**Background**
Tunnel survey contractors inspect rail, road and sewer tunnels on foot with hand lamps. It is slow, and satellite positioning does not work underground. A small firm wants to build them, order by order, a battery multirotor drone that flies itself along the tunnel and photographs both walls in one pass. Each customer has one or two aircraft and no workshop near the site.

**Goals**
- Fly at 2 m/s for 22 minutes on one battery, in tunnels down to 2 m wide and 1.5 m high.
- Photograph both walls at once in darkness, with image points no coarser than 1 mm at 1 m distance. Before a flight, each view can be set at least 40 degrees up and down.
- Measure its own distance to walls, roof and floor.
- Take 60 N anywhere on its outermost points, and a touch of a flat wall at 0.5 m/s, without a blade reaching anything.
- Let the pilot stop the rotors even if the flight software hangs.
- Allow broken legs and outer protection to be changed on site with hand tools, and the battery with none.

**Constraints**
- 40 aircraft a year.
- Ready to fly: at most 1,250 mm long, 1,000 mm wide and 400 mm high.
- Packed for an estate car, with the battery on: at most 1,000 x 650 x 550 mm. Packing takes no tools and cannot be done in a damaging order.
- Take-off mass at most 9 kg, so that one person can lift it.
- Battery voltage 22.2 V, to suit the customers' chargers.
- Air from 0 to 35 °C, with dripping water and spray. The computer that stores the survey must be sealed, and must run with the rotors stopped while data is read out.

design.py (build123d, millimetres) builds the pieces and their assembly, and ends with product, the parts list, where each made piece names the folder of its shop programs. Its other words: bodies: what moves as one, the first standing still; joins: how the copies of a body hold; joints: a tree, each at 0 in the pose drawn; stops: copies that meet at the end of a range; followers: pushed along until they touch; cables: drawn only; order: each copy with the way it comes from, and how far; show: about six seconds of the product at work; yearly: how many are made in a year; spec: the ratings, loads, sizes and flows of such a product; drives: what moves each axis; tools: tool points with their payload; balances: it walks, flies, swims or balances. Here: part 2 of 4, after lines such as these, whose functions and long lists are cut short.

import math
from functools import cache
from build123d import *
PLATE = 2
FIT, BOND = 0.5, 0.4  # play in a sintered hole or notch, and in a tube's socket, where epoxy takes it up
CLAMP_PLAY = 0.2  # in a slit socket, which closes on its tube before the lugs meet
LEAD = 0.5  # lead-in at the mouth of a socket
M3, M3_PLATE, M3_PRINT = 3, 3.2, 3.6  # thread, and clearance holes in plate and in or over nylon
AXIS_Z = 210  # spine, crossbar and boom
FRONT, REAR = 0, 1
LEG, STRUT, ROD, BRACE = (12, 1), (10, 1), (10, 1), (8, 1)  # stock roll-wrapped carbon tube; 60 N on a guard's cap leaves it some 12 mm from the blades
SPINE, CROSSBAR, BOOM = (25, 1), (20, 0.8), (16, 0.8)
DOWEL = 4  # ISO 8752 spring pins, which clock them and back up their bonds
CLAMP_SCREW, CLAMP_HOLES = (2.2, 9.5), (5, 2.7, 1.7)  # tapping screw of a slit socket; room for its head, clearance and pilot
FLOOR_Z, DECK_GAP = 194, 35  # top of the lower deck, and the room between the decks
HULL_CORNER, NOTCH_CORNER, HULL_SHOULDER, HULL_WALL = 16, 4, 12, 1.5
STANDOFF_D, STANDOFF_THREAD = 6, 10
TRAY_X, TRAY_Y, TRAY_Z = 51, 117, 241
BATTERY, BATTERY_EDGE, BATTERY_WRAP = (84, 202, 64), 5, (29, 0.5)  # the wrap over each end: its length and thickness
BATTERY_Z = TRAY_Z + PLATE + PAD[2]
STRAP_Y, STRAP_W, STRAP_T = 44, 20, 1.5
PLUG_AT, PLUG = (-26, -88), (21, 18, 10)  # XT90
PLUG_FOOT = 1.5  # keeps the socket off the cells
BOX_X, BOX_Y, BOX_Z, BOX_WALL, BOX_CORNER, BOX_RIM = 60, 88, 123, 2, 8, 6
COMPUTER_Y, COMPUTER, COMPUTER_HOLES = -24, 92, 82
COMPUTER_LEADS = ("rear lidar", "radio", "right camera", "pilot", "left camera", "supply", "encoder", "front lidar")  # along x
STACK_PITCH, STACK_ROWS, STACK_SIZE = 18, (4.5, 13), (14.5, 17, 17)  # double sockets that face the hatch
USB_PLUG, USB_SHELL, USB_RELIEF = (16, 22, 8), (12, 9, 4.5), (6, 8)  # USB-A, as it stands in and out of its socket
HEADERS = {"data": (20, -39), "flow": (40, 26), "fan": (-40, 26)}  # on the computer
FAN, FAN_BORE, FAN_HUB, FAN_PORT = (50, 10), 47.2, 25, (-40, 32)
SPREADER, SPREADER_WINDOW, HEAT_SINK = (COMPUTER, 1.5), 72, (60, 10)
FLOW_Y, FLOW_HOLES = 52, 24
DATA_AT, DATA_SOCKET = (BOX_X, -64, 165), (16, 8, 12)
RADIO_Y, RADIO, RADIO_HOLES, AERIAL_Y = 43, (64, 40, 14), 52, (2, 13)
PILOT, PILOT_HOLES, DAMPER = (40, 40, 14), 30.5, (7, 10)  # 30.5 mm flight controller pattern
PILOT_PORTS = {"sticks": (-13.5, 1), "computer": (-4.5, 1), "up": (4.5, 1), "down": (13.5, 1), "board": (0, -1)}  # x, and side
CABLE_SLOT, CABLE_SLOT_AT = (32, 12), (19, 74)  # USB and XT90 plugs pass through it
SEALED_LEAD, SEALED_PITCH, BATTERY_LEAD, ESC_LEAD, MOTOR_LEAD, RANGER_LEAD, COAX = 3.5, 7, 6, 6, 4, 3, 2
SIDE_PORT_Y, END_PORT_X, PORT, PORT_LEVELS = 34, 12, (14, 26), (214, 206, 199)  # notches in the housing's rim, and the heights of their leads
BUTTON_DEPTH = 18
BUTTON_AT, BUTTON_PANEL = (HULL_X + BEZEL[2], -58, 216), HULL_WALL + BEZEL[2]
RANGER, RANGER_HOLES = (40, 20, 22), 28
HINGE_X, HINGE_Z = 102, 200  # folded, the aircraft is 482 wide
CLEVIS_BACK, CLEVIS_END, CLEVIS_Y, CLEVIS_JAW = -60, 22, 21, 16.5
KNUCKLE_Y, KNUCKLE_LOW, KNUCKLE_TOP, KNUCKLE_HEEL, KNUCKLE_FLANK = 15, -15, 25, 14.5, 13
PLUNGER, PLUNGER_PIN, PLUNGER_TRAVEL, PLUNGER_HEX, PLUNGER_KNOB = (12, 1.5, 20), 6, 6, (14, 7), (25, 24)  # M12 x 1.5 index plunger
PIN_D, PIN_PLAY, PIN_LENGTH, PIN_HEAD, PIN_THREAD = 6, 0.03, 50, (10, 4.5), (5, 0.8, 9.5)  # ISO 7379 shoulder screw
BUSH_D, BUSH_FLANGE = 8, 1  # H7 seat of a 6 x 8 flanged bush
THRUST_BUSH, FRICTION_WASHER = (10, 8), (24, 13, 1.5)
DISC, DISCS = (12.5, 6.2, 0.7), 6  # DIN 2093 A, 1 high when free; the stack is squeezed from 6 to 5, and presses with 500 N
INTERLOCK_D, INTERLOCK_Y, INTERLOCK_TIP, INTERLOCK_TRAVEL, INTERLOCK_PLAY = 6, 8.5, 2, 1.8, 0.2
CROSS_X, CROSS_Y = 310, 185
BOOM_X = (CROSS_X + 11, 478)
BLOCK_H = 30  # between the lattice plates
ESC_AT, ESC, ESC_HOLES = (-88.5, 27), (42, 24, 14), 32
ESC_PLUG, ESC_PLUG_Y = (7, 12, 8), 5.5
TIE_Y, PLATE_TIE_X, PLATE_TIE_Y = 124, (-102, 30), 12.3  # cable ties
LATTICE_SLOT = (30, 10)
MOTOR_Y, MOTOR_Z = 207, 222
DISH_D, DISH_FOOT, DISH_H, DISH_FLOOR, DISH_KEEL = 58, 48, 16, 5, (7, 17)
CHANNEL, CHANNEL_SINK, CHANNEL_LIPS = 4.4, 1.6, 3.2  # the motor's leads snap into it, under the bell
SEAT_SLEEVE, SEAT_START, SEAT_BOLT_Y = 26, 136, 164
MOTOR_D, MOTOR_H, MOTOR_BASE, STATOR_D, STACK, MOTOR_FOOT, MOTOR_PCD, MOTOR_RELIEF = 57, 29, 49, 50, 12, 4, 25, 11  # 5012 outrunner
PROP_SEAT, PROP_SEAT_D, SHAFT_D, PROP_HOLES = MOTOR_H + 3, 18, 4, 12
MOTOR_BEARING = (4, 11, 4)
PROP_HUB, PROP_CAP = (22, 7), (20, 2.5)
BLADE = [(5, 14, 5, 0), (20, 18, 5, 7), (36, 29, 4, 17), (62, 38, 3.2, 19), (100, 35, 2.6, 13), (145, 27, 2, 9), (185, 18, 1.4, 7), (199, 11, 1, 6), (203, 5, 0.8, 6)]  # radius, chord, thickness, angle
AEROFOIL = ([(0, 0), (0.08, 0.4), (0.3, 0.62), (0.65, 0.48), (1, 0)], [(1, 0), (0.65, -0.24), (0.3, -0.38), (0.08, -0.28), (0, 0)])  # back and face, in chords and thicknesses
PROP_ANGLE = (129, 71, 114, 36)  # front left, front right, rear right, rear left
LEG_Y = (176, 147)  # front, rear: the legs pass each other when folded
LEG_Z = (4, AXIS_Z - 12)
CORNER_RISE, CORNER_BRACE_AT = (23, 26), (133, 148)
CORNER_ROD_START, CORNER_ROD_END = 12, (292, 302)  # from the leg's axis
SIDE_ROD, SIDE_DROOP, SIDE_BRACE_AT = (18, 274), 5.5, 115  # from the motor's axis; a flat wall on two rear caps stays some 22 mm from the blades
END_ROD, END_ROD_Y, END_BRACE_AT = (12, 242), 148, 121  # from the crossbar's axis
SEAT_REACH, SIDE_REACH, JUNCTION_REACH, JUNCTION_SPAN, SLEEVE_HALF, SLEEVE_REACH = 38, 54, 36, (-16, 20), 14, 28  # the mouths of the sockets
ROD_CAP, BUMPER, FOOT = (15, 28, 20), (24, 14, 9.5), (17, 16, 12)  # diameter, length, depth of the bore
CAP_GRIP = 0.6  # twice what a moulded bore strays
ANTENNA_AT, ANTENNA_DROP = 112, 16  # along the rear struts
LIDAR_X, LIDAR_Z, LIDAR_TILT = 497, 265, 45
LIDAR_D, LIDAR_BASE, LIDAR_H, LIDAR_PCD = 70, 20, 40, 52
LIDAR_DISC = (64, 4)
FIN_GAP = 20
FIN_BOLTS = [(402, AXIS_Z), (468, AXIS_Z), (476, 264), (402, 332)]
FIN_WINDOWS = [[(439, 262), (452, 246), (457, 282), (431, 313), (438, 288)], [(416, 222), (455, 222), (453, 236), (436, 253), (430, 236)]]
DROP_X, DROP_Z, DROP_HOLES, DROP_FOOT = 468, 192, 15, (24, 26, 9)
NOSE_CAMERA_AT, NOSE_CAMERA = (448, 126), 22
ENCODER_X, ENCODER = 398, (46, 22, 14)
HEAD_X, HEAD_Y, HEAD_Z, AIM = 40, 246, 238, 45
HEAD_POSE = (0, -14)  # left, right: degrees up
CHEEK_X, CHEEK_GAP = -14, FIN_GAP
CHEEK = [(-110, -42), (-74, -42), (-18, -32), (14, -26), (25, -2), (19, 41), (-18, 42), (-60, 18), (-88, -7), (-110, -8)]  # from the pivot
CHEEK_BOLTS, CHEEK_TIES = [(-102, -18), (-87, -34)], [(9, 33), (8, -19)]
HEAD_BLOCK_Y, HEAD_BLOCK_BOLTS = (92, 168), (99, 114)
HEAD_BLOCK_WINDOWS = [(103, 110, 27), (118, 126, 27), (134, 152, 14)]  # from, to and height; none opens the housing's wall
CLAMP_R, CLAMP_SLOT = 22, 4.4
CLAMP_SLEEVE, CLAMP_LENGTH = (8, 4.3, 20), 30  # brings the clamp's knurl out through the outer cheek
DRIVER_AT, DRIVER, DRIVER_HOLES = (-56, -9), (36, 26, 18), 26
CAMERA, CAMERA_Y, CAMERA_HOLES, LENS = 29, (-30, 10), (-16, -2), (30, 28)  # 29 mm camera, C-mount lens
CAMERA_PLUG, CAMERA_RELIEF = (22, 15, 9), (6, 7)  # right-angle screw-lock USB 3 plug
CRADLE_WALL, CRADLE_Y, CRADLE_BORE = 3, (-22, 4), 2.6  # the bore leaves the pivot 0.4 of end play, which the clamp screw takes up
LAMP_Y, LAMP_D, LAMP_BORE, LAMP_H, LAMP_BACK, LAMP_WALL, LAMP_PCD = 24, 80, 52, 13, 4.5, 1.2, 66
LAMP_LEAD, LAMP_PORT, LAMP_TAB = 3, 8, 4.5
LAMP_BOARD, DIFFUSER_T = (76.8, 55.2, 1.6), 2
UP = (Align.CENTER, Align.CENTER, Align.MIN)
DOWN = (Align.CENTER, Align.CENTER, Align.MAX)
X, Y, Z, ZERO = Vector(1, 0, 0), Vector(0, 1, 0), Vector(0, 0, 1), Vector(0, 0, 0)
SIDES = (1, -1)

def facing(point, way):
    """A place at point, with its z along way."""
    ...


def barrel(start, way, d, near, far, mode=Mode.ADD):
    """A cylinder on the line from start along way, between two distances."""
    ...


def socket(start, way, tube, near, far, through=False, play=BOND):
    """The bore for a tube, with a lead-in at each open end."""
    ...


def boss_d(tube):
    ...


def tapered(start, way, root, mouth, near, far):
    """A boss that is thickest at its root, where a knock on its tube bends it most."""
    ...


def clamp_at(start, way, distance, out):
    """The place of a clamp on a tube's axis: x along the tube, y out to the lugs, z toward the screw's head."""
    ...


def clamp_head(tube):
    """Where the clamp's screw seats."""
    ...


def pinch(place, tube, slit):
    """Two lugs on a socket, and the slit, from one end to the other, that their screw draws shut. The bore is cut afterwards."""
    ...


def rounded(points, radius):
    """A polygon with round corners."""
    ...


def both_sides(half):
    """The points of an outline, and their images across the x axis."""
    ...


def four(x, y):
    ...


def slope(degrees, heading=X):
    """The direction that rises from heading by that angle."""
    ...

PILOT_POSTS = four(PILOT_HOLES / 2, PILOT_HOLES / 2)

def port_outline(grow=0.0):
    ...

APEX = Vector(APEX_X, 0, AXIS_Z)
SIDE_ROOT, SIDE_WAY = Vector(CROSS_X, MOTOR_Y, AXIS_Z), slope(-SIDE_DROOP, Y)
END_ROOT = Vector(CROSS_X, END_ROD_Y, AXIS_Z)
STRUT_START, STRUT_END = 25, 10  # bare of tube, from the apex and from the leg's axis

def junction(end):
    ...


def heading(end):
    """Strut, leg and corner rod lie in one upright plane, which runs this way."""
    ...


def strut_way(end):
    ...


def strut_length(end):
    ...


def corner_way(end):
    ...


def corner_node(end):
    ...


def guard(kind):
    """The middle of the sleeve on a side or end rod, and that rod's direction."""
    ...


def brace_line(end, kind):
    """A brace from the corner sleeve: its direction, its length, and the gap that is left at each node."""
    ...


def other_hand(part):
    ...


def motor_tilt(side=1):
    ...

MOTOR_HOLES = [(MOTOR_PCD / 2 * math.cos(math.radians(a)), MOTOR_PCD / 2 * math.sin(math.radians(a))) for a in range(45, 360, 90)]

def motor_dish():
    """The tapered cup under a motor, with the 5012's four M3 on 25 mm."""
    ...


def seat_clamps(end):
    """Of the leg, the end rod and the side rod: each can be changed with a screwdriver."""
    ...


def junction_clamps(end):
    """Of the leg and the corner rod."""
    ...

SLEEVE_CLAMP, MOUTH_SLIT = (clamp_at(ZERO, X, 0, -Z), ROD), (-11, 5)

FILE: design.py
@cache
def make_motor_seat(end, side):
    """On the crossbar's end, under the motor: sockets for the leg, the side rod and the end rod."""
    if side < 0:
        return other_hand(make_motor_seat(end, 1))
    leg, bolt, end_rod = Y * (LEG_Y[end] - MOTOR_Y), Y * (SEAT_BOLT_Y - MOTOR_Y), END_ROOT - SIDE_ROOT
    motor = Pos(0, 0, MOTOR_Z - AXIS_Z) * motor_tilt()
    with BuildPart() as seat:
        barrel(ZERO, -Y, SEAT_SLEEVE, MOTOR_Y - CROSS_Y - 3, MOTOR_Y - SEAT_START)
        tapered(leg, -Z, 22, boss_d(LEG), 0, SEAT_REACH)
        tapered(end_rod, X, 22, boss_d(ROD), 0, SEAT_REACH)
        tapered(ZERO, SIDE_WAY, 21, boss_d(ROD), SIDE_ROD[0] - 3, SIDE_REACH)
        with Locations(motor):
            Cylinder(DISH_D / 2 - 1, MOTOR_H, align=UP, mode=Mode.SUBTRACT)  # the motor's base lies flat
        add(motor_dish().moved(motor))
        with Locations(motor):
            with Locations((0, -DISH_D / 2, -CHANNEL_SINK)):
                Cylinder(CHANNEL / 2, DISH_D / 2 + 2, rotation=(90, 0, 0), mode=Mode.SUBTRACT)
                Box(CHANNEL_LIPS, DISH_D / 2 + 2, MOTOR_FOOT, align=UP, mode=Mode.SUBTRACT)
            with Locations((0, -MOTOR_BASE / 2 + 1, -CHANNEL_SINK)):
                Box(CHANNEL + 0.4, 11, MOTOR_FOOT, align=(Align.CENTER, Align.MIN, Align.MIN), mode=Mode.SUBTRACT)  # here they rise into the motor
        for place, section in seat_clamps(end):
            pinch(place, section, MOUTH_SLIT)
        socket(ZERO, -Y, CROSSBAR, MOTOR_Y - CROSS_Y, MOTOR_Y - SEAT_START)
        socket(leg, -Z, LEG, AXIS_Z - LEG_Z[1], SEAT_REACH, play=CLAMP_PLAY)
        socket(end_rod, X, ROD, END_ROD[0], SEAT_REACH, play=CLAMP_PLAY)
        socket(ZERO, SIDE_WAY, ROD, SIDE_ROD[0], SIDE_REACH, play=CLAMP_PLAY)
        barrel(bolt, X, M3_PRINT, -SEAT_SLEEVE, SEAT_SLEEVE, Mode.SUBTRACT)  # the cross bolt, only snug, backs up the bond
        for s in SIDES:
            barrel(bolt, X * s, 9, SEAT_SLEEVE / 2 - 0.5, SEAT_SLEEVE, Mode.SUBTRACT)
    return seat.part


@cache
def make_leg_junction(end):
    """On the leg, with x along the heading."""
    rod, strut = slope(CORNER_RISE[end]), Vector(-strut_way(end).dot(heading(end)), 0, -strut_way(end).Z)
    with BuildPart() as joint:
        barrel(ZERO, Z, boss_d(LEG) + 1, *JUNCTION_SPAN)
        for way, section in ((rod, ROD), (strut, STRUT)):
            tapered(ZERO, way, boss_d(LEG), boss_d(section), 0, JUNCTION_REACH)
        for (place, section), slit in zip(junction_clamps(end), ([z - JUNCTION_SPAN[0] / 2 for z in JUNCTION_SPAN], MOUTH_SLIT)):
            pinch(place, section, slit)
        socket(ZERO, Z, LEG, *JUNCTION_SPAN, through=True, play=CLAMP_PLAY)
        socket(ZERO, rod, ROD, CORNER_ROD_START, JUNCTION_REACH, play=CLAMP_PLAY)
        socket(ZERO, strut, STRUT, (junction(end) - APEX).length - STRUT_START - strut_length(end), JUNCTION_REACH)
    return joint.part


def sleeve(braces):
    """A slit sleeve along x, clamped on a guard rod, with a socket for each (direction, start) of a brace."""
    with BuildPart() as part:
        barrel(ZERO, X, ROD[0] + 5, -SLEEVE_HALF, SLEEVE_HALF)
        chamfer(part.edges().filter_by(GeomType.CIRCLE), 0.6)
        for way, start in braces:
            tapered(ZERO, way, ROD[0] + 4.6, boss_d(BRACE), 0, SLEEVE_REACH)
        pinch(*SLEEVE_CLAMP, (-SLEEVE_HALF, SLEEVE_HALF))
        socket(ZERO, X, ROD, -SLEEVE_HALF, SLEEVE_HALF, through=True, play=CLAMP_PLAY)
        for way, start in braces:
            socket(ZERO, way, BRACE, start, SLEEVE_REACH)
    return part.part


@cache
def make_rod_sleeve(end, kind):
    way, _, gap = brace_line(end, kind)
    along = -way.dot(guard(kind)[1])
    return sleeve([(Vector(along, 0, math.sqrt(1 - along ** 2)), gap)])


@cache
def make_corner_sleeve(end, side):
    if side < 0:
        return other_hand(make_corner_sleeve(end, 1))
    across = Z.cross(heading(end))
    axes = (corner_way(end), across, corner_way(end).cross(across))
    return sleeve([(Vector(*[way.dot(a) for a in axes]), gap) for way, _, gap in (brace_line(end, kind) for kind in ("side", "end"))])


def cap(size, tube_section, edge):
    """A rubber cap, pushed on until the tube's end meets z = 0."""
    d, length, deep = size
    with BuildPart() as part:
        barrel(ZERO, Z, d, -deep, length - deep)
        fillet(part.edges().group_by(Axis.Z)[-1], edge)
        barrel(ZERO, -Z, tube_section[0] - CAP_GRIP, 0, deep, Mode.SUBTRACT)
        chamfer(part.edges().group_by(Axis.Z)[0].sort_by(SortBy.RADIUS)[0], LEAD)
    return part.part


@cache
def make_rod_cap():
    return cap(ROD_CAP, ROD, 4)


@cache
def make_bumper():
    return cap(BUMPER, ROD, 3)


@cache
def make_foot():
    return cap(FOOT, LEG, 3)


CLIP_WAY = Vector(strut_way(REAR).dot(heading(REAR)), 0, strut_way(REAR).Z)
CLIP_CLAMP = (clamp_at(ZERO, CLIP_WAY, 0, Vector(-CLIP_WAY.Z, 0, CLIP_WAY.X)), STRUT)


@cache
def make_antenna_clip():
    """Clamped on a rear strut, so that it can move to a new one."""
    with BuildPart() as clip:
        barrel(ZERO, CLIP_WAY, boss_d(STRUT), -7, 7)
        barrel(ZERO, -Z, 8, 0, ANTENNA_DROP)
        pinch(*CLIP_CLAMP, (-7, 7))
        socket(ZERO, CLIP_WAY, STRUT, -7, 7, through=True, play=CLAMP_PLAY)
        socket(ZERO, -Z, (4, 0), ANTENNA_DROP / 2, ANTENNA_DROP)
    return clip.part


# ================================================================ lidar outrigger
LIDAR_PLACE = Pos(LIDAR_X, 0, LIDAR_Z) * Rot(0, LIDAR_TILT, 0)
LIDAR_HOLES = [(LIDAR_PCD / 2 * math.cos(math.radians(a)), LIDAR_PCD / 2 * math.sin(math.radians(a))) for a in range(45, 360, 90)]
FIN_ORIGIN = Vector(FIN_BOLTS[1])


def behind_lidar(along, depth):
    """(x, z) of a point so far down the slope of the lidar's seat, and so far behind it."""
    point = (LIDAR_PLACE * Pos(along, 0, -depth)).position
    return point.X, point.Z


@cache
def make_lidar_fin():
    """The crescent's tip is the highest point of the aircraft, and lies under the scan plane."""
    tip, back = FIN_BOLTS[3], LIDAR_DISC[1] + 0.5
    with BuildPart() as fin:
        with BuildSketch() as profile:
            with BuildLine():
                Polyline((389, 218), (389, 202), (478, 202), (482, 232), behind_lidar(16, back), behind_lidar(-44, back))
                RadiusArc(behind_lidar(-44, back), (tip[0], tip[1] + 7), -95)
                RadiusArc((tip[0], tip[1] + 7), (tip[0] - 4.2, tip[1] - 5.6), -7)
                ThreePointArc((tip[0] - 4.2, tip[1] - 5.6), (428, 272), (389, 218))
            make_face()
            fillet([v for v in profile.vertices() if v.Y < 260], 4)
            for window in FIN_WINDOWS:
                add(rounded(window, 2), mode=Mode.SUBTRACT)
            with Locations(*FIN_BOLTS):
                Circle(M3_PLATE / 2, mode=Mode.SUBTRACT)
        extrude(profile.sketch.moved(Pos(-FIN_ORIGIN)), amount=PLATE, dir=Z)
    return fin.part


@cache
def make_fin_block():
    with BuildPart() as block:
        with BuildSketch(Plane.YZ):
            RectangleRounded(FIN_GAP, FIN_GAP, 3)
        extrude(amount=10, both=True)
        socket(ZERO, X, BOOM, -10, 10, through=True)
        barrel(ZERO, Y, M3_PRINT, -FIN_GAP / 2, FIN_GAP / 2, Mode.SUBTRACT)
    return block.part


@cache
def make_lidar_seat():
    """On the boom's end, between the fins; its origin is the bolt through the boom."""
    x0, z0 = FIN_BOLTS[1]
    local = lambda points: [(x - x0, z - z0) for x, z in points]
    disc = Pos(-x0, 0, -z0) * LIDAR_PLACE
    with BuildPart() as seat:
        with BuildSketch(Plane.XZ):
            Polygon(*local([(457, DROP_Z), (481, DROP_Z), (481, 224), behind_lidar(24, 1), behind_lidar(-24, 1), (457, 226)]), align=None)
            add(rounded(local([(461, 224), (478, 227), (504, 247), (490, 261), (472, 254)]), 3), mode=Mode.SUBTRACT)
        extrude(amount=FIN_GAP / 2, both=True)
        with Locations((469 - x0, 0, DROP_Z - z0)):
            Box(*DROP_FOOT, align=UP)  # below the fins it is wider, to leave a wall round the inserts
        with Locations(disc):
            Cylinder(LIDAR_DISC[0] / 2, LIDAR_DISC[1], align=DOWN)
            with Locations(*LIDAR_HOLES):
                Cylinder(M3_PRINT / 2, LIDAR_DISC[1], align=DOWN, mode=Mode.SUBTRACT)
        socket(ZERO, -X, BOOM, x0 - BOOM_X[1], x0 - 457)
        for x, z in local(FIN_BOLTS[1:3]):
            barrel((x, 0, z), Y, M3_PRINT, -FIN_GAP / 2, FIN_GAP / 2, Mode.SUBTRACT)
        for s in SIDES:
            barrel((DROP_X - x0, s * DROP_HOLES / 2, DROP_Z - z0), Z, 4, 0, 5, Mode.SUBTRACT)  # inserts for the drop bracket
            barrel((DROP_X - x0, s * DROP_HOLES / 2, DROP_Z - z0), Z, M3_PRINT, 5, 7, Mode.SUBTRACT)
    return seat.part


@cache
def make_drop_bracket():
    x, z = NOSE_CAMERA_AT[0] - DROP_X, NOSE_CAMERA_AT[1] + NOSE_CAMERA / 2 - DROP_Z
    with BuildPart() as bracket:
        with BuildSketch(Plane.XZ):
            Polygon((-10, -1), (x - 8, z + 1), (x + 10, z + 1), (11, -1), align=None)
        extrude(amount=4, both=True)
        with BuildSketch(Plane.XY.offset(-3), Plane.XY.shift_origin((x, 0, 0)).offset(z)):
            RectangleRounded(NOSE_CAMERA + 2, NOSE_CAMERA + 2, 4)
            with GridLocations(0, DROP_HOLES, 1, 2):
                Circle(M3_PRINT / 2, mode=Mode.SUBTRACT)
        extrude(amount=3)
    return bracket.part


# ================================================================ camera heads
@cache
def make_head_block():
    near, far = (y - HEAD_Y for y in HEAD_BLOCK_Y)
    low = FLOOR_Z - HEAD_Z
    with BuildPart() as block:
        with BuildSketch():
            with Locations(((near + far) / 2, low + DECK_GAP / 2)):
                RectangleRounded(far - near, DECK_GAP, 2)
            for start, stop, high in HEAD_BLOCK_WINDOWS:
                with Locations((start - HEAD_Y, low + 4)):
                    RectangleRounded(stop - start, high, 3, align=(Align.MIN, Align.MIN), mode=Mode.SUBTRACT)
            with Locations(*CHEEK_BOLTS):
                Circle(M3_PRINT / 2, mode=Mode.SUBTRACT)
        extrude(amount=CHEEK_GAP / 2, both=True)
        for y in HEAD_BLOCK_BOLTS:
            barrel((y - HEAD_Y, low, 0), Y, M3_PRINT, 0, DECK_GAP, Mode.SUBTRACT)
    return block.part


def cheek_outline():
    with BuildSketch(mode=Mode.PRIVATE) as cheek:
        add(rounded(CHEEK, 6))
        add(rounded([(-49, 15), (-33, 16), (-17, 35)], 2), mode=Mode.SUBTRACT)
        with Locations(*CHEEK_BOLTS, *CHEEK_TIES):
            Circle(M3_PLATE / 2, mode=Mode.SUBTRACT)
    return cheek.sketch


@cache
def make_pivot_cheek():
    swing = AIM - math.degrees((CLAMP_SLOT - 4) / 2 / CLAMP_R)  # the clamp screw meets the slot's ends at full aim
    with BuildPart() as cheek:
        with BuildSketch():
            add(cheek_outline())
            Circle(2.6, mode=Mode.SUBTRACT)
            with BuildLine(mode=Mode.PRIVATE) as path:
                CenterArc((0, 0), CLAMP_R, 180 - swing, 2 * swing)
            SlotArc(path.line.edge(), CLAMP_SLOT, mode=Mode.SUBTRACT)
            add(rounded([(-75, -33), (-36, -27), (-36, 6), (-56, 8), (-75, -10)], 4), mode=Mode.SUBTRACT)
        extrude(amount=PLATE)
    return cheek.part


DRIVER_POSTS = [(DRIVER_AT[0] + s * DRIVER_HOLES / 2, DRIVER_AT[1]) for s in SIDES]


@cache
def make_outer_cheek():
    with BuildPart() as cheek:
        with BuildSketch():
            add(cheek_outline())
            add(rounded([(-34, -26), (-4, -23), (16, -4), (13, 24), (-14, 27), (-34, 4)], 8), mode=Mode.SUBTRACT)  # the clamp swings in this window
            with Locations(*DRIVER_POSTS):
                Circle(M3_PLATE / 2, mode=Mode.SUBTRACT)
        extrude(amount=PLATE)
    return cheek.part


@cache
def make_plate_spacer():
    with BuildPart() as spacer:
        Cylinder(STANDOFF_D / 2, FIN_GAP, align=UP)
        chamfer(spacer.edges().filter_by(GeomType.CIRCLE), 0.3)
        Cylinder(M3_PLATE / 2, FIN_GAP, align=UP, mode=Mode.SUBTRACT)
    return spacer.part


CRADLE_FACE = CHEEK_X + CHEEK_GAP / 2 + PLATE - HEAD_X


@cache
def make_camera_cradle():
    """Round the camera, which looks along y; its origin is where the pivot crosses the optical axis."""
    outside = CAMERA + 2 * CRADLE_WALL
    with BuildPart() as cradle:
        with BuildSketch(Plane.XZ.offset(-CRADLE_Y[1])):
            RectangleRounded(outside, outside, 3)
        extrude(amount=CRADLE_Y[1] - CRADLE_Y[0])
        with BuildSketch(Plane.YZ.offset(CRADLE_FACE)):
            with Locations((-CLAMP_R / 2, 0)):
                SlotCenterToCenter(CLAMP_R, 13)
        extrude(amount=-CRADLE_FACE - CAMERA / 2 - 1)
        with BuildSketch(Plane.YZ):
            for s in SIDES:
                Polygon(*[(y, s * z) for y, z in ((-10, 17), (LAMP_Y, 17), (LAMP_Y, 39), (LAMP_Y - LAMP_TAB, 39), (LAMP_Y - LAMP_TAB, 28), (LAMP_Y - 10, 23), (-4, 21))][::s], align=None)
        extrude(amount=5, both=True)
        with Locations((-FIT / 2, 0, 0)):
            Box(CAMERA + FIT, 3 * CAMERA, CAMERA + FIT, mode=Mode.SUBTRACT)
        for y in CAMERA_HOLES:
            barrel((0, y, 0), X, M3_PRINT, 0, outside, Mode.SUBTRACT)
        for s in SIDES:
            barrel((0, LAMP_Y, s * LAMP_PCD / 2), -Y, M3_PRINT, 0, LAMP_TAB, Mode.SUBTRACT)
        barrel((CRADLE_FACE, 0, 0), X, 5 + FIT, 0, CRADLE_BORE, Mode.SUBTRACT)  # shoulder of the pivot screw
        for y, start in ((0, CRADLE_BORE), (-CLAMP_R, 0)):
            barrel((CRADLE_FACE, y, 0), X, 5, start, start + 8, Mode.SUBTRACT)  # heat-set inserts
            barrel((CRADLE_FACE, y, 0), X, 4.4, start + 8, start + 10, Mode.SUBTRACT)
    return cradle.part


@cache
def make_lamp_ring():
    """The lamp's heat sink and housing."""
    with BuildPart() as ring:
        with BuildSketch():
            Circle(LAMP_D / 2)
            Circle(LAMP_BORE / 2, mode=Mode.SUBTRACT)
        extrude(amount=LAMP_H)
        with BuildSketch(Plane.XY.offset(LAMP_BACK)):
            Circle(LAMP_D / 2 - LAMP_WALL)
            Circle(LAMP_BORE / 2 + LAMP_WALL, mode=Mode.SUBTRACT)
        extrude(amount=LAMP_H, mode=Mode.SUBTRACT)
        for s in SIDES:
            barrel((0, s * LAMP_PCD / 2, 0), Z, M3, 0, LAMP_BACK, Mode.SUBTRACT)
        barrel((LAMP_PCD / 2, 0, 0), Z, LAMP_PORT, 0, LAMP_BACK, Mode.SUBTRACT)
    return ring.part


def annulus(d, bore, thickness):
    with BuildPart() as part:
        with BuildSketch():
            Circle(d / 2)
            Circle(bore / 2, mode=Mode.SUBTRACT)
        extrude(amount=thickness)
    return part.part


@cache
def make_lamp_board():
    return annulus(*LAMP_BOARD)


@cache
def make_diffuser():
    return annulus(LAMP_D, LENS[0] + 1, DIFFUSER_T)


@cache
def make_propeller_cap():
    with BuildPart() as part:
        Cylinder(PROP_CAP[0] / 2, PROP_CAP[1], align=UP)
        chamfer(part.edges().group_by(Axis.Z)[-1], LEAD)
        with Locations((0, 0), (PROP_HOLES / 2, 0), (-PROP_HOLES / 2, 0)):
            Cylinder(M3_PLATE / 2, PROP_CAP[1], align=UP, mode=Mode.SUBTRACT)
    return part.part


# ================================================================ bought units
MOTOR_BEARING_Z, STACK_Z = (3, MOTOR_H - 3 - MOTOR_BEARING[2]), MOTOR_H / 2 + 1


@cache
def make_motor_base():
    with BuildPart() as base:
        with BuildSketch():
            Circle(MOTOR_BASE / 2)
            with PolarLocations(MOTOR_BASE / 2, 4):
                Circle(MOTOR_BASE * 0.17, mode=Mode.SUBTRACT)  # open between the four arms
        extrude(amount=MOTOR_FOOT)
        Cylinder(STATOR_D * 0.2, MOTOR_H - 3, align=UP)  # bearing tube that carries the stator
        for x, y in MOTOR_HOLES:
            barrel((x, y, 0), Z, M3, 0, MOTOR_FOOT + 1, Mode.SUBTRACT)
        barrel(ZERO, Z, MOTOR_BEARING[1] - 2, 0, MOTOR_H, Mode.SUBTRACT)
        barrel(ZERO, Z, MOTOR_BEARING[1], 0, MOTOR_BEARING_Z[0] + MOTOR_BEARING[2], Mode.SUBTRACT)
        barrel(ZERO, Z, MOTOR_BEARING[1], MOTOR_BEARING_Z[1], MOTOR_H, Mode.SUBTRACT)
    return base.part


@cache
def make_motor_windings():
    with BuildPart() as stator:
        with Locations((0, 0, STACK_Z)):
            Cylinder(STATOR_D / 2, STACK)  # the steel teeth's tips
            Cylinder(STATOR_D / 2 - 1, STACK + 8)  # the coils stand out above and below
            Cylinder(STATOR_D * 0.2, MOTOR_H, mode=Mode.SUBTRACT)
            with PolarLocations(STATOR_D * 0.42, 12):
                Box(STATOR_D * 0.3, STATOR_D * 0.04, MOTOR_H, mode=Mode.SUBTRACT)
    return stator.part


@cache
def make_motor_bearing():  # shielded, 4 x 11 x 4
    bore, d, wide = MOTOR_BEARING
    with BuildPart() as bearing:
        add(annulus(d, bore, wide))
        with Locations((0, 0, 0), (0, 0, wide - 0.3)):
            add(annulus(d - 2, bore + 2, 0.3), mode=Mode.SUBTRACT)
    return bearing.part


@cache
def make_motor_bell():
    with BuildPart() as bell:
        with BuildSketch(Plane.XY.offset(MOTOR_FOOT + 0.5)):
            Circle(MOTOR_D / 2)
            Circle(STATOR_D / 2 + 2.3, mode=Mode.SUBTRACT)  # steel flux ring
        extrude(amount=MOTOR_H - MOTOR_FOOT - 1.5)
        with Locations((0, 0, STACK_Z)), PolarLocations(STATOR_D / 2 + 1.5, 14):
            Box(2.2, 9, STACK + 2)  # magnets
        with BuildSketch(Plane.XY.offset(MOTOR_H - 2.5)):
            Circle(MOTOR_D / 2)
            with PolarLocations((PROP_SEAT_D + STATOR_D) / 4 + 0.3, 6, 30):
                RectangleRounded((STATOR_D - PROP_SEAT_D) / 2 - 0.6, 11, 2, mode=Mode.SUBTRACT)  # air windows between six spokes
        extrude(amount=1.5)
        chamfer(bell.edges().group_by(Axis.Z)[-1].sort_by(SortBy.LENGTH)[-1], 0.6)
        barrel(ZERO, Z, PROP_SEAT_D, MOTOR_H - 2.5, PROP_SEAT)
        barrel(ZERO, Z, SHAFT_D + 2, MOTOR_H - 3, MOTOR_H)  # bears on the upper inner ring
        barrel(ZERO, Z, SHAFT_D - 0.04, 0.5, PROP_SEAT + 5)
        barrel(ZERO, Z, SHAFT_D + 2, MOTOR_BEARING_Z[0] - 0.7, MOTOR_BEARING_Z[0] - 0.1)  # retaining clip
        for s in SIDES:
            barrel((s * PROP_HOLES / 2, 0, PROP_SEAT), -Z, M3, 0, 5.2, Mode.SUBTRACT)
    return bell.part


@cache
def make_propeller(hand):
    """16 x 5.4 inch; hand 1 turns anticlockwise, seen from above."""
    def aerofoil(radius, chord, thick, angle):
        ahead, up = slope(angle, Y * hand), slope(angle + 90, Y * hand)
        point = lambda back, rise: Vector(radius, 0, PROP_HUB[1] / 2) + ahead * chord * (0.42 - back) + up * thick * rise
        return Wire([Edge.make_spline([point(back, rise) for back, rise in face], parameters=list(range(len(face)))) for face in AEROFOIL])

    blade = Solid.make_loft([aerofoil(*row) for row in BLADE])
    with BuildPart() as propeller:
        Cylinder(PROP_HUB[0] / 2, PROP_HUB[1], align=UP)
        with PolarLocations(0, 2):
            add(blade)
        barrel(ZERO, Z, SHAFT_D, 0, PROP_HUB[1], Mode.SUBTRACT)
        for s in SIDES:
            barrel((s * PROP_HOLES / 2, 0, 0), Z, M3_PLATE, 0, PROP_HUB[1], Mode.SUBTRACT)
    return propeller.part


def case(size, holes, deep=6, corner=3):
    """A unit's case that stands on z = 0, with M3 holes in its base."""
    with BuildPart(mode=Mode.PRIVATE) as part:
        with BuildSketch():
            RectangleRounded(size[0], size[1], corner)
        extrude(amount=size[2])
        chamfer(part.edges().group_by(Axis.Z)[-1], 0.8)
        for x, y in holes:
            barrel((x, y, 0), Z, M3, 0, deep, Mode.SUBTRACT)
    return part.part


def pair(spacing):
    return [(s * spacing / 2, 0) for s in SIDES]


def finned(size, holes):
    with BuildPart() as part:
        add(case(size, pair(holes), 7))
        with Locations((0, 0, size[2])), GridLocations(0, 4, 1, 5):
            Box(size[0], 2.2, 10, mode=Mode.SUBTRACT)
    return part.part


@cache
def make_speed_controller():
    with BuildPart() as part:
        add(finned(ESC, ESC_HOLES))
        with Locations((0, ESC_PLUG_Y, ESC[2] / 2)), GridLocations(ESC[0] + ESC_PLUG[0], 0, 2, 1):
            Box(*ESC_PLUG)  # keyed plugs: supply and throttle at one end, motor at the other
    return part.part


@cache
def make_lamp_driver():
    return finned(DRIVER, DRIVER_HOLES)


@cache
def make_flight_controller():
    with BuildPart() as part:
        add(case(PILOT, PILOT_POSTS, 5))
        with Locations(*[(x, side * PILOT[1] / 2, PILOT[2] - 4) for x, side in PILOT_PORTS.values()]):
            Box(7, 6, 4, mode=Mode.SUBTRACT)  # keyed sockets, under the upper deck's windows
    return part.part


@cache
def make_damper():
    with BuildPart() as part:
        Cylinder(DAMPER[0] / 2, DAMPER[1], align=UP)
        Cylinder(M3 / 2, DAMPER[1] + 4, align=UP)
        Cylinder(M3 / 2, 4.6, align=UP, mode=Mode.SUBTRACT)
    return part.part


@cache
def make_radio():
    with BuildPart() as part:
        add(finned(RADIO, RADIO_HOLES))
        for y in AERIAL_Y:
            barrel((0, y, RADIO[2] / 2), -X, 6, RADIO[0] / 2 - 1, RADIO[0] / 2 + 4)  # antenna sockets
    return part.part


CARRIER_TOP = 15.6
STACKS = [(STACK_PITCH * (k - 1.5), COMPUTER / 2) for k in range(4)]
COMPUTER_PORTS = {name: Vector(*STACKS[k // 2], CARRIER_TOP + STACK_ROWS[k % 2]) for k, name in enumerate(COMPUTER_LEADS)}
SUPPLY_SHELL, HEADER = (9, 9, 5.5), (6, 10, 8)  # the supply's plug fits no other socket


@cache
def make_computer():
    with BuildPart() as part:
        add(case((COMPUTER, COMPUTER, 8), four(COMPUTER_HOLES / 2, COMPUTER_HOLES / 2), 7))  # conduction plate
        with Locations((0, 0, 8)):
            Box(70, 45, 6, align=UP)  # processor module
            with GridLocations(COMPUTER_HOLES, COMPUTER_HOLES, 2, 2):
                Cylinder(3, 6, align=UP)
        with Locations((0, 0, 14)):
            Box(COMPUTER, COMPUTER, 1.6, align=UP)  # carrier board
        with Locations(*[(x, y, CARRIER_TOP) for x, y in STACKS]):
            Box(*STACK_SIZE, align=(Align.CENTER, Align.MAX, Align.MIN))
        for name, mouth in COMPUTER_PORTS.items():
            with Locations(mouth):
                Box(*(SUPPLY_SHELL if name == "supply" else USB_SHELL), align=(Align.CENTER, Align.MAX, Align.CENTER), mode=Mode.SUBTRACT)
        with Locations(*[(x, y, CARRIER_TOP) for x, y in HEADERS.values()]):
            Box(*HEADER, align=UP)
        with Locations((0, 4, CARRIER_TOP)):
            Box(80, 22, 4, align=UP)  # storage
    return part.part


@cache
def make_computer_plug(shell):
    """From the socket's mouth, along y."""
    with BuildPart() as plug:
        with BuildSketch(Plane.XZ):
            RectangleRounded(USB_PLUG[0], USB_PLUG[2], 2)
        extrude(amount=-USB_PLUG[1])
        barrel(Y * USB_PLUG[1], Y, USB_RELIEF[0], 0, USB_RELIEF[1])
        Box(shell[0] + 0.05, shell[1] - 0.5, shell[2] + 0.05, align=(Align.CENTER, Align.MAX, Align.CENTER))
    return plug.part


@cache
def make_fan_frame():
    wide, deep = FAN
    with BuildPart() as frame:
        with BuildSketch():
            RectangleRounded(wide, wide, 4)
            Circle(FAN_BORE / 2, mode=Mode.SUBTRACT)
        extrude(amount=deep + 2)
        Cylinder(FAN_HUB / 2, 2, align=UP)  # the motor
        with Locations((0, 0, 0), (0, 0, deep + 1)), PolarLocations(0, 2, angular_range=180):
            Box(wide - 1, 2, 1, align=UP)  # struts, and the bars of the guard
        with BuildSketch(Plane.XY.offset(deep + 1)):
            for r in (19, 13, 7):
                Circle(r)
                Circle(r - 1.2, mode=Mode.SUBTRACT)
        extrude(amount=1)
    return frame.part


@cache
def make_fan_rotor():
    with BuildPart() as rotor:
        barrel(ZERO, Z, FAN_HUB, 2.4, FAN[1] - 0.5)
        with Locations((0, 0, FAN[1] / 2 + 1)), PolarLocations((FAN_HUB + FAN_BORE) / 4 - 1, 7):
            Box((FAN_BORE - FAN_HUB) / 2, 9, 0.8, rotation=(40, 0, 0))
    return rotor.part


@cache
def make_heat_sink():
    wide, high = HEAT_SINK
    with BuildPart() as sink:
        Box(wide, wide, 2, align=UP)
        with GridLocations(0, (wide - 1) / 13, 1, 14):
            Box(wide, 1, high, align=UP)  # the fins run with the flight
    return sink.part


@cache
def make_flow_camera():
    with BuildPart() as part:
        add(case((32, 24, 12), pair(FLOW_HOLES)))
        Cylinder(6, BOX_WALL, align=DOWN)
    return part.part


@cache
def make_range_finder():
    with BuildPart() as part:
        add(case(RANGER, pair(RANGER_HOLES), 9, 5))
        for x, y in pair(19):
            barrel((x, y, RANGER[2]), Z, 17, 0, 12)
            barrel((x, y, RANGER[2]), Z, 14, 9, 12, Mode.SUBTRACT)
    return part.part


@cache
def make_nose_camera():
    with BuildPart() as part:
        Box(NOSE_CAMERA, NOSE_CAMERA, NOSE_CAMERA)
        fillet(part.edges().filter_by(Axis.X), 1.5)
        barrel(ZERO, X, 9, 0, 20)
        barrel(ZERO, X, 14, 20, 28)
        barrel(ZERO, X, 10, 27, 28, Mode.SUBTRACT)
        for s in SIDES:
            barrel((0, s * DROP_HOLES / 2, NOSE_CAMERA / 2), -Z, M3, 0, 6, Mode.SUBTRACT)
    return part.part


@cache
def make_video_encoder():
    return case(ENCODER, [])


CAMERA_OUTLET = Vector(-CAMERA_PLUG[0] / 2 - CAMERA_RELIEF[1], CAMERA_Y[0] - CAMERA_PLUG[1] + CAMERA_RELIEF[0], 0)


@cache
def make_wall_camera():
    with BuildPart() as part:
        with BuildSketch(Plane.XZ.offset(-CAMERA_Y[1])):
            RectangleRounded(CAMERA, CAMERA, 2)
        extrude(amount=CAMERA_Y[1] - CAMERA_Y[0])
        for y in CAMERA_HOLES:
            barrel((CAMERA / 2, y, 0), -X, M3, 0, 6, Mode.SUBTRACT)
        barrel(Y * CAMERA_Y[1], -Y, 25.4, 0, 5, Mode.SUBTRACT)  # C-mount, 1 inch x 32
        with BuildSketch(Plane.XZ.offset(-CAMERA_Y[0])):
            RectangleRounded(CAMERA_PLUG[0], CAMERA_PLUG[2], 2)  # the plug, locked on; its lead leaves toward the cheeks
        extrude(amount=CAMERA_PLUG[1])
        barrel(CAMERA_OUTLET, X, CAMERA_RELIEF[0], 0, CAMERA_RELIEF[1])
    return part.part


@cache
def make_lens():
    with BuildPart() as part:
        barrel(ZERO, Z, 25.4, -4, 0)
        barrel(ZERO, Z, LENS[0] - 2, 0, LENS[1])
        for start in (3, 12, 22):
            barrel(ZERO, Z, LENS[0], start, start + 6)  # iris, focus and filter rings
        barrel(ZERO, Z, LENS[0] - 6, LENS[1] - 3, LENS[1], Mode.SUBTRACT)
    return part.part


@cache
def make_lidar_base():
    with BuildPart() as part:
        Cylinder(LIDAR_D / 2, LIDAR_BASE, align=UP)
        fillet(part.edges().group_by(Axis.Z)[0], 2.5)
        barrel(ZERO, Z, 24, LIDAR_BASE - 8, LIDAR_BASE, Mode.SUBTRACT)
        for x, y in LIDAR_HOLES:
            barrel((x, y, 0), Z, M3, 0, 8, Mode.SUBTRACT)
    return part.part


@cache
def make_lidar_head():
    with BuildPart() as part:
        barrel(ZERO, Z, LIDAR_D - 2, LIDAR_BASE + 1, LIDAR_H)
        fillet(part.edges().group_by(Axis.Z)[-1], 5)
        barrel(ZERO, Z, 23.9, LIDAR_BASE - 8, LIDAR_BASE + 1)
        with BuildSketch(Plane.XY.offset(LIDAR_BASE + 4)):
            with BuildLine(mode=Mode.PRIVATE) as path:
                CenterArc((0, 0), LIDAR_D / 2 - 1, -125, 90)
            SlotArc(path.line.edge(), 3)
        extrude(amount=9, mode=Mode.SUBTRACT)  # optical window
        for angle in (-112, -48):
            barrel(Z * (LIDAR_BASE + 8.5), X.rotate(Axis.Z, angle), 7, LIDAR_D / 2 - 7, LIDAR_D / 2, Mode.SUBTRACT)  # laser and receiver
    return part.part


@cache
def make_battery():
    long, thick = BATTERY_WRAP
    with BuildPart() as part:
        with Locations(*[(0, s * (BATTERY[1] - long) / 2, 0) for s in SIDES]):
            Box(BATTERY[0] + 2 * thick, long, BATTERY[2] + thick, align=UP)
        fillet([e for e in part.edges() if abs(e.center().Y) > BATTERY[1] / 2 - long + 1], BATTERY_EDGE)
        with BuildSketch(Plane.XZ):
            RectangleRounded(BATTERY[0], BATTERY[2], BATTERY_EDGE, align=(Align.CENTER, Align.MIN))
        extrude(amount=BATTERY[1] / 2 - long, both=True)
    return part.part


@cache
def make_battery_plug():
    """The XT90 on the pack, with its mouth toward -y."""
    with BuildPart() as part:
        with BuildSketch(Plane.XZ):
            RectangleRounded(PLUG[0], PLUG[2], 2)
        extrude(amount=-PLUG[1])
        with BuildSketch(Plane.XZ):
            RectangleRounded(PLUG[0] - 3, PLUG[2] - 3, 1)
        extrude(amount=-10, mode=Mode.SUBTRACT)
        with Locations((0, PLUG[1] / 2, -PLUG[2] / 2)):
            Box(PLUG[0] - 6, PLUG[1] - 4, PLUG_FOOT, align=DOWN)
    return part.part


@cache
def make_battery_socket():
    with BuildPart() as part:
        with BuildSketch(Plane.XZ):
            RectangleRounded(PLUG[0], PLUG[2], 2)
        extrude(amount=PLUG[1])
        with BuildSketch(Plane.XZ):
            RectangleRounded(PLUG[0] - 2.95, PLUG[2] - 2.95, 1)
        extrude(amount=-9)
    return part.part

@cache
def make_strap():
    """Round battery and tray, from the tray's underside."""
    high = BATTERY_Z + BATTERY[2] - TRAY_Z
    with BuildPart() as strap:
        with BuildSketch(Plane.XZ):
            for grow, mode in ((STRAP_T, Mode.ADD), (0, Mode.SUBTRACT)):
                with BuildSketch(mode=mode) as loop:
                    with Locations((0, high / 2)):
                        Rectangle(BATTERY[0] + 2 * grow, high + 2 * grow)
                    fillet(loop.vertices().group_by(Axis.Y)[-1], BATTERY_EDGE + grow)
                    fillet(loop.vertices().group_by(Axis.Y)[0], 1.5 + grow)
            with Locations((BATTERY[0] / 2 + 1.5 * STRAP_T, high / 2 + 3)):
                Rectangle(STRAP_T, 44)  # the end, laid back on its hooks
        extrude(amount=STRAP_W / 2, both=True)
    return strap.part


@cache
def make_antenna():
    with BuildPart() as part:
        barrel(ZERO, Z, 21, 16, 34)
        fillet(part.edges().filter_by(GeomType.CIRCLE), 6)
        barrel(ZERO, Z, 4, 0, 17)
    return part.part


@cache
def make_vent():
    with BuildPart() as part:
        Cylinder(5.5, 3, align=UP)
        fillet(part.edges().group_by(Axis.Z)[-1], 1.5)
        Cylinder(3, 5, align=DOWN)
    return part.part


@cache
def make_data_socket():
    with BuildPart() as part:
        with BuildSketch():
            RectangleRounded(28, 12, 3)
        extrude(amount=1.5)
        Box(*DATA_SOCKET, align=DOWN)
        with BuildSketch(Plane.XY.offset(1.5)):
            SlotOverall(8.4, 2.6)  # USB-C
        extrude(amount=-6.5, mode=Mode.SUBTRACT)
    return part.part


@cache
def make_grommet(hole, wall=HULL_WALL):
    """Pushed in from outside, until its tapered lip springs out behind the wall."""
    r, bore = hole / 2, hole / 2 - 2
    with BuildPart() as grommet:
        with BuildSketch(Plane.XZ) as section:
            Polygon((bore, 2), (bore, -wall - 2), (r - 0.5, -wall - 2), (r + 1, -wall - 0.4), (r + 1, -wall), (r, -wall), (r, 0), (r + 2, 0), (r + 2, 2), align=None)
            fillet(section.vertices().group_by(Axis.Y)[-1], 0.8)
        revolve(axis=Axis.Z)
    return grommet.part


@cache
def make_edge_grommet(leads):
    """It stands on the deck, slit down its row of holes, and the housing's notch slides into its groove."""
    with BuildPart() as grommet:
        extrude(port_outline(0.3), amount=-HULL_WALL, dir=Z)
        for z in (0, -HULL_WALL - 1.5):
            extrude(port_outline(2).moved(Pos(0, 0, z)), amount=1.5, dir=Z)
        for d, level in zip(leads, PORT_LEVELS):
            if d:
                barrel((0, level - FLOOR_Z, 0), Z, d, -5, 5, Mode.SUBTRACT)
    return grommet.part


@cache
def make_oval_grommet(panel, lead, pitch, count):
    """Slit along its row of holes, so that leads go in with their plugs on. Its waist is drawn free, 0.6 a side over the slot."""
    long, wide = CABLE_SLOT
    with BuildPart() as grommet:
        for z, grow, amount, taper in ((0, 4, 2, 0), (0, 1.2, -panel, 0), (-panel, 2.4, -2, 40)):
            with BuildSketch(Plane.XY.offset(z)):
                SlotOverall(long + grow, wide + grow)
            extrude(amount=amount, taper=taper)
        with GridLocations(pitch, 0, count, 1):
            Cylinder(lead / 2, 20, mode=Mode.SUBTRACT)
    return grommet.part


@cache
def make_lead_bush():
    with BuildPart() as bush:
        Cylinder(LAMP_PORT / 2 + 1, 1.5, align=UP)
        Cone(3.5, LAMP_LEAD / 2 + 1, 8, align=UP)  # bend relief
        Cylinder(LAMP_PORT / 2 + 0.3, 3, align=DOWN)
        Cylinder(LAMP_LEAD / 2, 20, mode=Mode.SUBTRACT)
    return bush.part


@cache
def make_button_body():
    with BuildPart() as body:
        Cylinder(7, 1.5, align=UP)
        chamfer(body.edges().sort_by(Axis.Z)[-1], 0.8)
        Cylinder(6, 12, align=DOWN)
        Cylinder(5, BUTTON_DEPTH, align=DOWN)
        barrel(ZERO, Z, 9.2, -2.6, 2, Mode.SUBTRACT)
    return body.part


@cache
def make_button():
    with BuildPart() as button:
        barrel(ZERO, Z, 9, -1, 1.8)
        fillet(button.edges().sort_by(Axis.Z)[-1], 0.25)
    return button.part


@cache
def make_button_nut():
    with BuildPart() as nut:
        with BuildSketch(Plane.XY.offset(-BUTTON_PANEL)):
            RegularPolygon(7, 6, major_radius=False)
            Circle(6.04, mode=Mode.SUBTRACT)
        extrude(amount=-3)
    return nut.part


@cache
def make_cable_tie():
    """Round the crossbar and the motor's leads, which lie toward -x."""
    r, lead = CROSSBAR[0] / 2, MOTOR_LEAD / 2
    with BuildPart() as tie:
        with BuildSketch(Plane.XZ):
            for grow, mode in ((1, Mode.ADD), (0, Mode.SUBTRACT)):
                reach = r + lead + 0.5
                turn = math.acos((r - lead) / reach)
                big, small = [(-(d + grow) * math.cos(turn), (d + grow) * math.sin(turn)) for d in (r, lead)]
                with BuildSketch(mode=mode):
                    Circle(r + grow)
                    Polygon(*both_sides([big, (small[0] - reach, small[1])]), align=None)
                    with Locations((-reach, 0)):
                        Circle(lead + grow)
        extrude(amount=1.25, both=True)
        with Locations((0, 0, -r - 0.5)):
            Box(5, 4.7, 3.6, align=DOWN)
    return tie.part


PLATE_LEAD_Y = (LATTICE_SLOT[1] / 2 + PLATE_TIE_Y) / 2


@cache
def make_plate_tie():
    """Through a slot and a hole of the lattice plate, whose top is z = 0, and over a lead."""
    wide, high = PLATE_TIE_Y - 0.5 - LATTICE_SLOT[1] / 2, PLATE + SEALED_LEAD
    with BuildPart() as tie:
        with BuildSketch(Plane.YZ):
            with Locations((LATTICE_SLOT[1] / 2 + wide / 2, high / 2 - PLATE)):
                RectangleRounded(wide + 2, high + 2, 1)
                Rectangle(wide, high, mode=Mode.SUBTRACT)
        extrude(amount=1.25, both=True)
        with Locations((0, PLATE_LEAD_Y, SEALED_LEAD + 0.5)):
            Box(4.7, 5, 3.6, align=UP)
    return tie.part


# ---------------------------------------------------------------- standard parts
@cache
def make_screw(length):
    """ISO 7380 M3."""
    with BuildPart() as screw:
        with BuildSketch(Plane.XZ):
            with BuildLine():
                Polyline((1.2, 1.65), (0, 1.65), (0, -length), (1.15, -length), (1.5, 0.35 - length), (1.5, 0), (2.85, 0), (2.85, 0.25))
                RadiusArc((2.85, 0.25), (1.2, 1.65), -3)
            make_face()
        revolve(axis=Axis.Z)
        with BuildSketch(Plane.XY.offset(1.65)):
            RegularPolygon(1, 6, major_radius=False)
        extrude(amount=-1.1, mode=Mode.SUBTRACT)
    return screw.part


@cache
def make_cap_screw(length):
    """ISO 4762 M3."""
    with BuildPart() as screw:
        Cylinder(2.75, 3, align=UP)
        chamfer(screw.edges().group_by(Axis.Z)[-1], 0.3)
        Cylinder(M3 / 2, length, align=DOWN)
        chamfer(screw.edges().group_by(Axis.Z)[0], 0.35)
        with BuildSketch(Plane.XY.offset(3)):
            RegularPolygon(1.25, 6, major_radius=False)
        extrude(amount=-1.65, mode=Mode.SUBTRACT)
    return screw.part


@cache
def make_lock_nut(d=M3):
    """ISO 10511."""
    flats, hexagon, high = {3: (5.5, 2.4, 4), 5: (8, 4, 6.2)}[d]
    with BuildPart() as nut:
        with BuildSketch():
            RegularPolygon(flats / 2, 6, major_radius=False)
        extrude(amount=hexagon)
        Cylinder(flats / 2 - 0.15, high, align=UP)
        chamfer(nut.edges().group_by(Axis.Z)[-1], 0.4)
        Cylinder(d / 2, high, align=UP, mode=Mode.SUBTRACT)
    return nut.part


@cache
def make_tapping_screw():
    d, length = CLAMP_SCREW
    with BuildPart() as screw:
        with BuildSketch(Plane.XZ):
            Polygon((0, 1.83), (0, -length), (0.2, -length), (d / 2, 1.76 - length), (d / 2, 0), (2.1, 0), (2.1, 1.06), (1.4, 1.83), align=None)
        revolve(axis=Axis.Z)
        with Locations((0, 0, 1.83)), PolarLocations(0, 2, angular_range=180):
            Box(2.2, 0.5, 1.1, align=DOWN, mode=Mode.SUBTRACT)
    return screw.part


@cache
def make_spring_pin(length):
    """ISO 8752, as fitted, about its middle."""
    with BuildPart() as pin:
        Cylinder(DOWEL / 2, length)
        chamfer(pin.edges().filter_by(GeomType.CIRCLE), 0.4)
        Cylinder(DOWEL / 2 - 0.8, length, mode=Mode.SUBTRACT)
        with Locations((0, -DOWEL / 2, 0)):
            Box(0.5, DOWEL, length, mode=Mode.SUBTRACT)
    return pin.part


@cache
def make_insert(d, length):
    with BuildPart() as insert:
        Cylinder(d / 2 + 0.5, length, align=DOWN)
        Cylinder(d / 2, length, align=DOWN, mode=Mode.SUBTRACT)
    return insert.part


@cache
def make_ring(d, bore, thickness):
    """Washers and spacers."""
    return annulus(d, bore, thickness)


@cache
def make_hinge_pin():
    """ISO 7379, from the underside of its head."""
    d, _, thread = PIN_THREAD
    with BuildPart() as pin:
        Cylinder(PIN_HEAD[0] / 2, PIN_HEAD[1], align=UP)
        barrel(ZERO, -Z, PIN_D - PIN_PLAY, 0, PIN_LENGTH)
        barrel(ZERO, -Z, d, PIN_LENGTH, PIN_LENGTH + thread)
        chamfer(pin.edges().group_by(Axis.Z)[0] + pin.edges().group_by(Axis.Z)[-1], LEAD)
        with BuildSketch(Plane.XY.offset(PIN_HEAD[1])):
            RegularPolygon(1.5, 6, major_radius=False)
        extrude(amount=-2.5, mode=Mode.SUBTRACT)
    return pin.part


STACK_START = KNUCKLE_Y + BUSH_FLANGE + THRUST_BUSH[1]
DISC_HEIGHT = (PIN_LENGTH - CLEVIS_Y - STACK_START) / DISCS


@cache
def make_disc_spring():
    """As squeezed; its outer edge stands on z = 0."""
    d, bore, thick = DISC
    with BuildPart() as disc:
        with BuildSketch(Plane.XZ):
            Polygon((d / 2, 0), (d / 2, thick), (bore / 2, DISC_HEIGHT), (bore / 2, DISC_HEIGHT - thick), align=None)
        revolve(axis=Axis.Z)
    return disc.part


@cache
def make_plunger_body():
    d, pitch, thread = PLUNGER
    with BuildPart() as body:
        Cylinder(d / 2, thread, align=DOWN)
        chamfer(body.edges().group_by(Axis.Z)[0], 0.6 * pitch)
        with BuildSketch():
            RegularPolygon(PLUNGER_HEX[0] / 2, 6, major_radius=False)
        extrude(amount=PLUNGER_HEX[1])
        Cylinder(PLUNGER_PIN / 2 + PIN_PLAY, 3 * thread, mode=Mode.SUBTRACT)
    return body.part


@cache
def make_plunger():
    low, r, high = PLUNGER_HEX[1] + 0.3, PLUNGER_KNOB[0] / 2, PLUNGER_KNOB[1]
    with BuildPart() as plunger:
        barrel(ZERO, Z, PLUNGER_PIN, -PLUNGER[2] - PLUNGER_TRAVEL, low)
        chamfer(plunger.edges().group_by(Axis.Z)[0], LEAD)
        with BuildSketch(Plane.XZ):
            with BuildLine():
                neck = Spline((0.62 * r, low), (0.94 * r, low + 0.55 * high), tangents=((-0.1, 1), (1, 0.9)))
                rim = ThreePointArc(neck @ 1, (r, low + 0.65 * high), (0.93 * r, low + 0.76 * high))
                crown = Spline(rim @ 1, (0, low + high), tangents=((-0.6, 0.5), (-1, 0)))
                Polyline(crown @ 1, (0, low), neck @ 0)
            make_face()
        revolve(axis=Axis.Z)
    return plunger.part


@cache
def make_plunger_nut():
    """ISO 4035 M12 x 1.5."""
    with BuildPart() as nut:
        Cylinder(10.4, 6, align=UP)
        chamfer(nut.edges().filter_by(GeomType.CIRCLE), 1.2)
        with BuildSketch():
            RegularPolygon(9, 6, major_radius=False)
            Circle(PLUNGER[0] / 2, mode=Mode.SUBTRACT)
        extrude(amount=6, mode=Mode.INTERSECT)
    return nut.part


@cache
def make_blanking_plug():
    with BuildPart() as plug:
        Cylinder((INTERLOCK_D + INTERLOCK_PLAY + CAP_GRIP) / 2, 4, align=UP)
        chamfer(plug.edges().group_by(Axis.Z)[0], LEAD)
    return plug.part


@cache
def make_bush():
    with BuildPart() as bush:
        Cylinder(BUSH_D / 2, 5, align=DOWN)
        chamfer(bush.edges().group_by(Axis.Z)[0], 0.4)
        Cylinder(6, BUSH_FLANGE, align=UP)
        Cylinder(PIN_D / 2, 12, mode=Mode.SUBTRACT)
    return bush.part


@cache
def make_thumb_screw():
    """DIN 464 M4."""
    d, head, disc, high, grooves = 4, 16, 3.5, 9.5, 46
    with BuildPart() as screw:
        barrel(ZERO, Z, head, high - disc, high)
        chamfer(screw.edges().filter_by(GeomType.CIRCLE), disc * 0.12)
        with Locations((0, 0, high - disc / 2)), PolarLocations(head / 2, grooves):
            Box(0.6, 0.6, disc, rotation=(0, 0, 45), mode=Mode.SUBTRACT)  # straight knurl
        Cylinder(d, high - disc, align=UP)
        Cylinder(d / 2, CLAMP_LENGTH, align=DOWN)
        chamfer(screw.edges().group_by(Axis.Z)[0], 0.45)
    return screw.part


@cache
def make_shoulder_screw():
    with BuildPart() as screw:
        barrel(ZERO, Z, 9, 6, 10)
        chamfer(screw.edges().group_by(Axis.Z)[-1], 0.4)
        barrel(ZERO, Z, 5, 0, 6)
        barrel(ZERO, -Z, 3, 0, 2)
        barrel(ZERO, -Z, 4, 2, 8)
        with BuildSketch(Plane.XY.offset(10)):
            RegularPolygon(1.25, 6, major_radius=False)
        extrude(amount=-2, mode=Mode.SUBTRACT)
    return screw.part


# ================================================================ where each copy stands
ENDS = (Location(), Rot(0, 0, 180))
CORNERS = [(end, side) for end in (FRONT, REAR) for side in SIDES]  # front left, front right, rear right, rear left
HAND = (-1, 1, -1, 1)


def to_side(vector, side):
    return Vector(vector.X, side * vector.Y, vector.Z)


def at_ends(*places):
    return [end * place for end in ENDS for place in places]


def on_line(end, start, way, distance, sides=SIDES):
    """On both sides of one end: a place on a line, with its z along it."""
    return [ENDS[end] * facing(to_side(start + way * distance, s), to_side(way, s)) for s in sides]


def in_plane(end, point, x_way, z_way, sides=SIDES):
    return [ENDS[end] * Plane(to_side(point, s), to_side(x_way, s), to_side(z_way, s)).location for s in sides]


def on_top(points, z):
    return [Pos(x, y, z) for x, y in points]


def beneath(points, z):
    return [Pos(x, y, z) * Rot(180, 0, 0) for x, y in points]


def each(places, *local):
    return [place * step for place in places for step in local]


def turned(place, way=Z):
    return (place * Pos(way)).position - place.position


def clamp_screws(places, clamps, side=1):
    """The screws of these clamps on each copy of a piece; side -1 if the piece is mirrored."""
    heads = [place * clamp_head(section) for place, section in clamps]
    return each(places, *[facing(to_side(head.position, side), to_side(turned(head), side)) for head in heads])


def rod_sleeves(end, kind):
    node, rod = guard(kind)
    back = -brace_line(end, kind)[0]
    return in_plane(end, node, rod, back - rod * back.dot(rod))


def braces(end, kind):
    way, _, gap = brace_line(end, kind)
    return on_line(end, corner_node(end), way, gap)


def rod_caps(end):
    return on_line(end, SIDE_ROOT, SIDE_WAY, SIDE_ROD[1]) + on_line(end, junction(end), corner_way(end), CORNER_ROD_END[end])


def corner_sleeve(end, side):
    return in_plane(end, corner_node(end), corner_way(end), corner_way(end).cross(Z.cross(heading(end))), (side,))


def on_cheek(side, x, point=(0, 0), way=1):
    """A place on a head's cheeks, at that x, with its z along way * x."""
    return facing((x, side * (HEAD_Y + point[0]), HEAD_Z + point[1]), X * way)


def cheeks(x):
    return [Plane((x, s * HEAD_Y, HEAD_Z), Y * s, X * s).location for s in SIDES]


HINGES = at_ends(Pos(HINGE_X, 0, HINGE_Z))
TEES = at_ends(Pos(CROSS_X, 0, AXIS_Z))
MOTORS = [ENDS[end] * Pos(CROSS_X, side * MOTOR_Y, MOTOR_Z) * motor_tilt(side) for end, side in CORNERS]
ROTORS = [motor * Rot(0, 0, angle) for motor, angle in zip(MOTORS, PROP_ANGLE)]
LIDARS = at_ends(LIDAR_PLACE)
HEADS = [Pos(HEAD_X, s * HEAD_Y, HEAD_Z) * Rot(90 - 90 * s + s * up, 0, 0) for s, up in zip(SIDES, HEAD_POSE)]
LAMPS = each(HEADS, Pos(0, LAMP_Y, 0) * Rot(-90, 0, 0))
BUTTON = facing(BUTTON_AT, X)
PLUG_PLACE = Pos(*PLUG_AT, BATTERY_Z + BATTERY[2] + BATTERY_WRAP[1] + PLUG_FOOT + PLUG[2] / 2)
INNER_X, OUTER_X = CHEEK_X + CHEEK_GAP / 2, CHEEK_X - CHEEK_GAP / 2  # the faces between the cheeks
LATTICE_Z = BLOCK_H / 2 + PLATE
FIN_Y = FIN_GAP / 2 + PLATE
TRAY_TOP = TRAY_Z + PLATE
ANTENNA_POINT = APEX + strut_way(REAR) * ANTENNA_AT
NOSE_PLACE = Pos(NOSE_CAMERA_AT[0], 0, NOSE_CAMERA_AT[1])
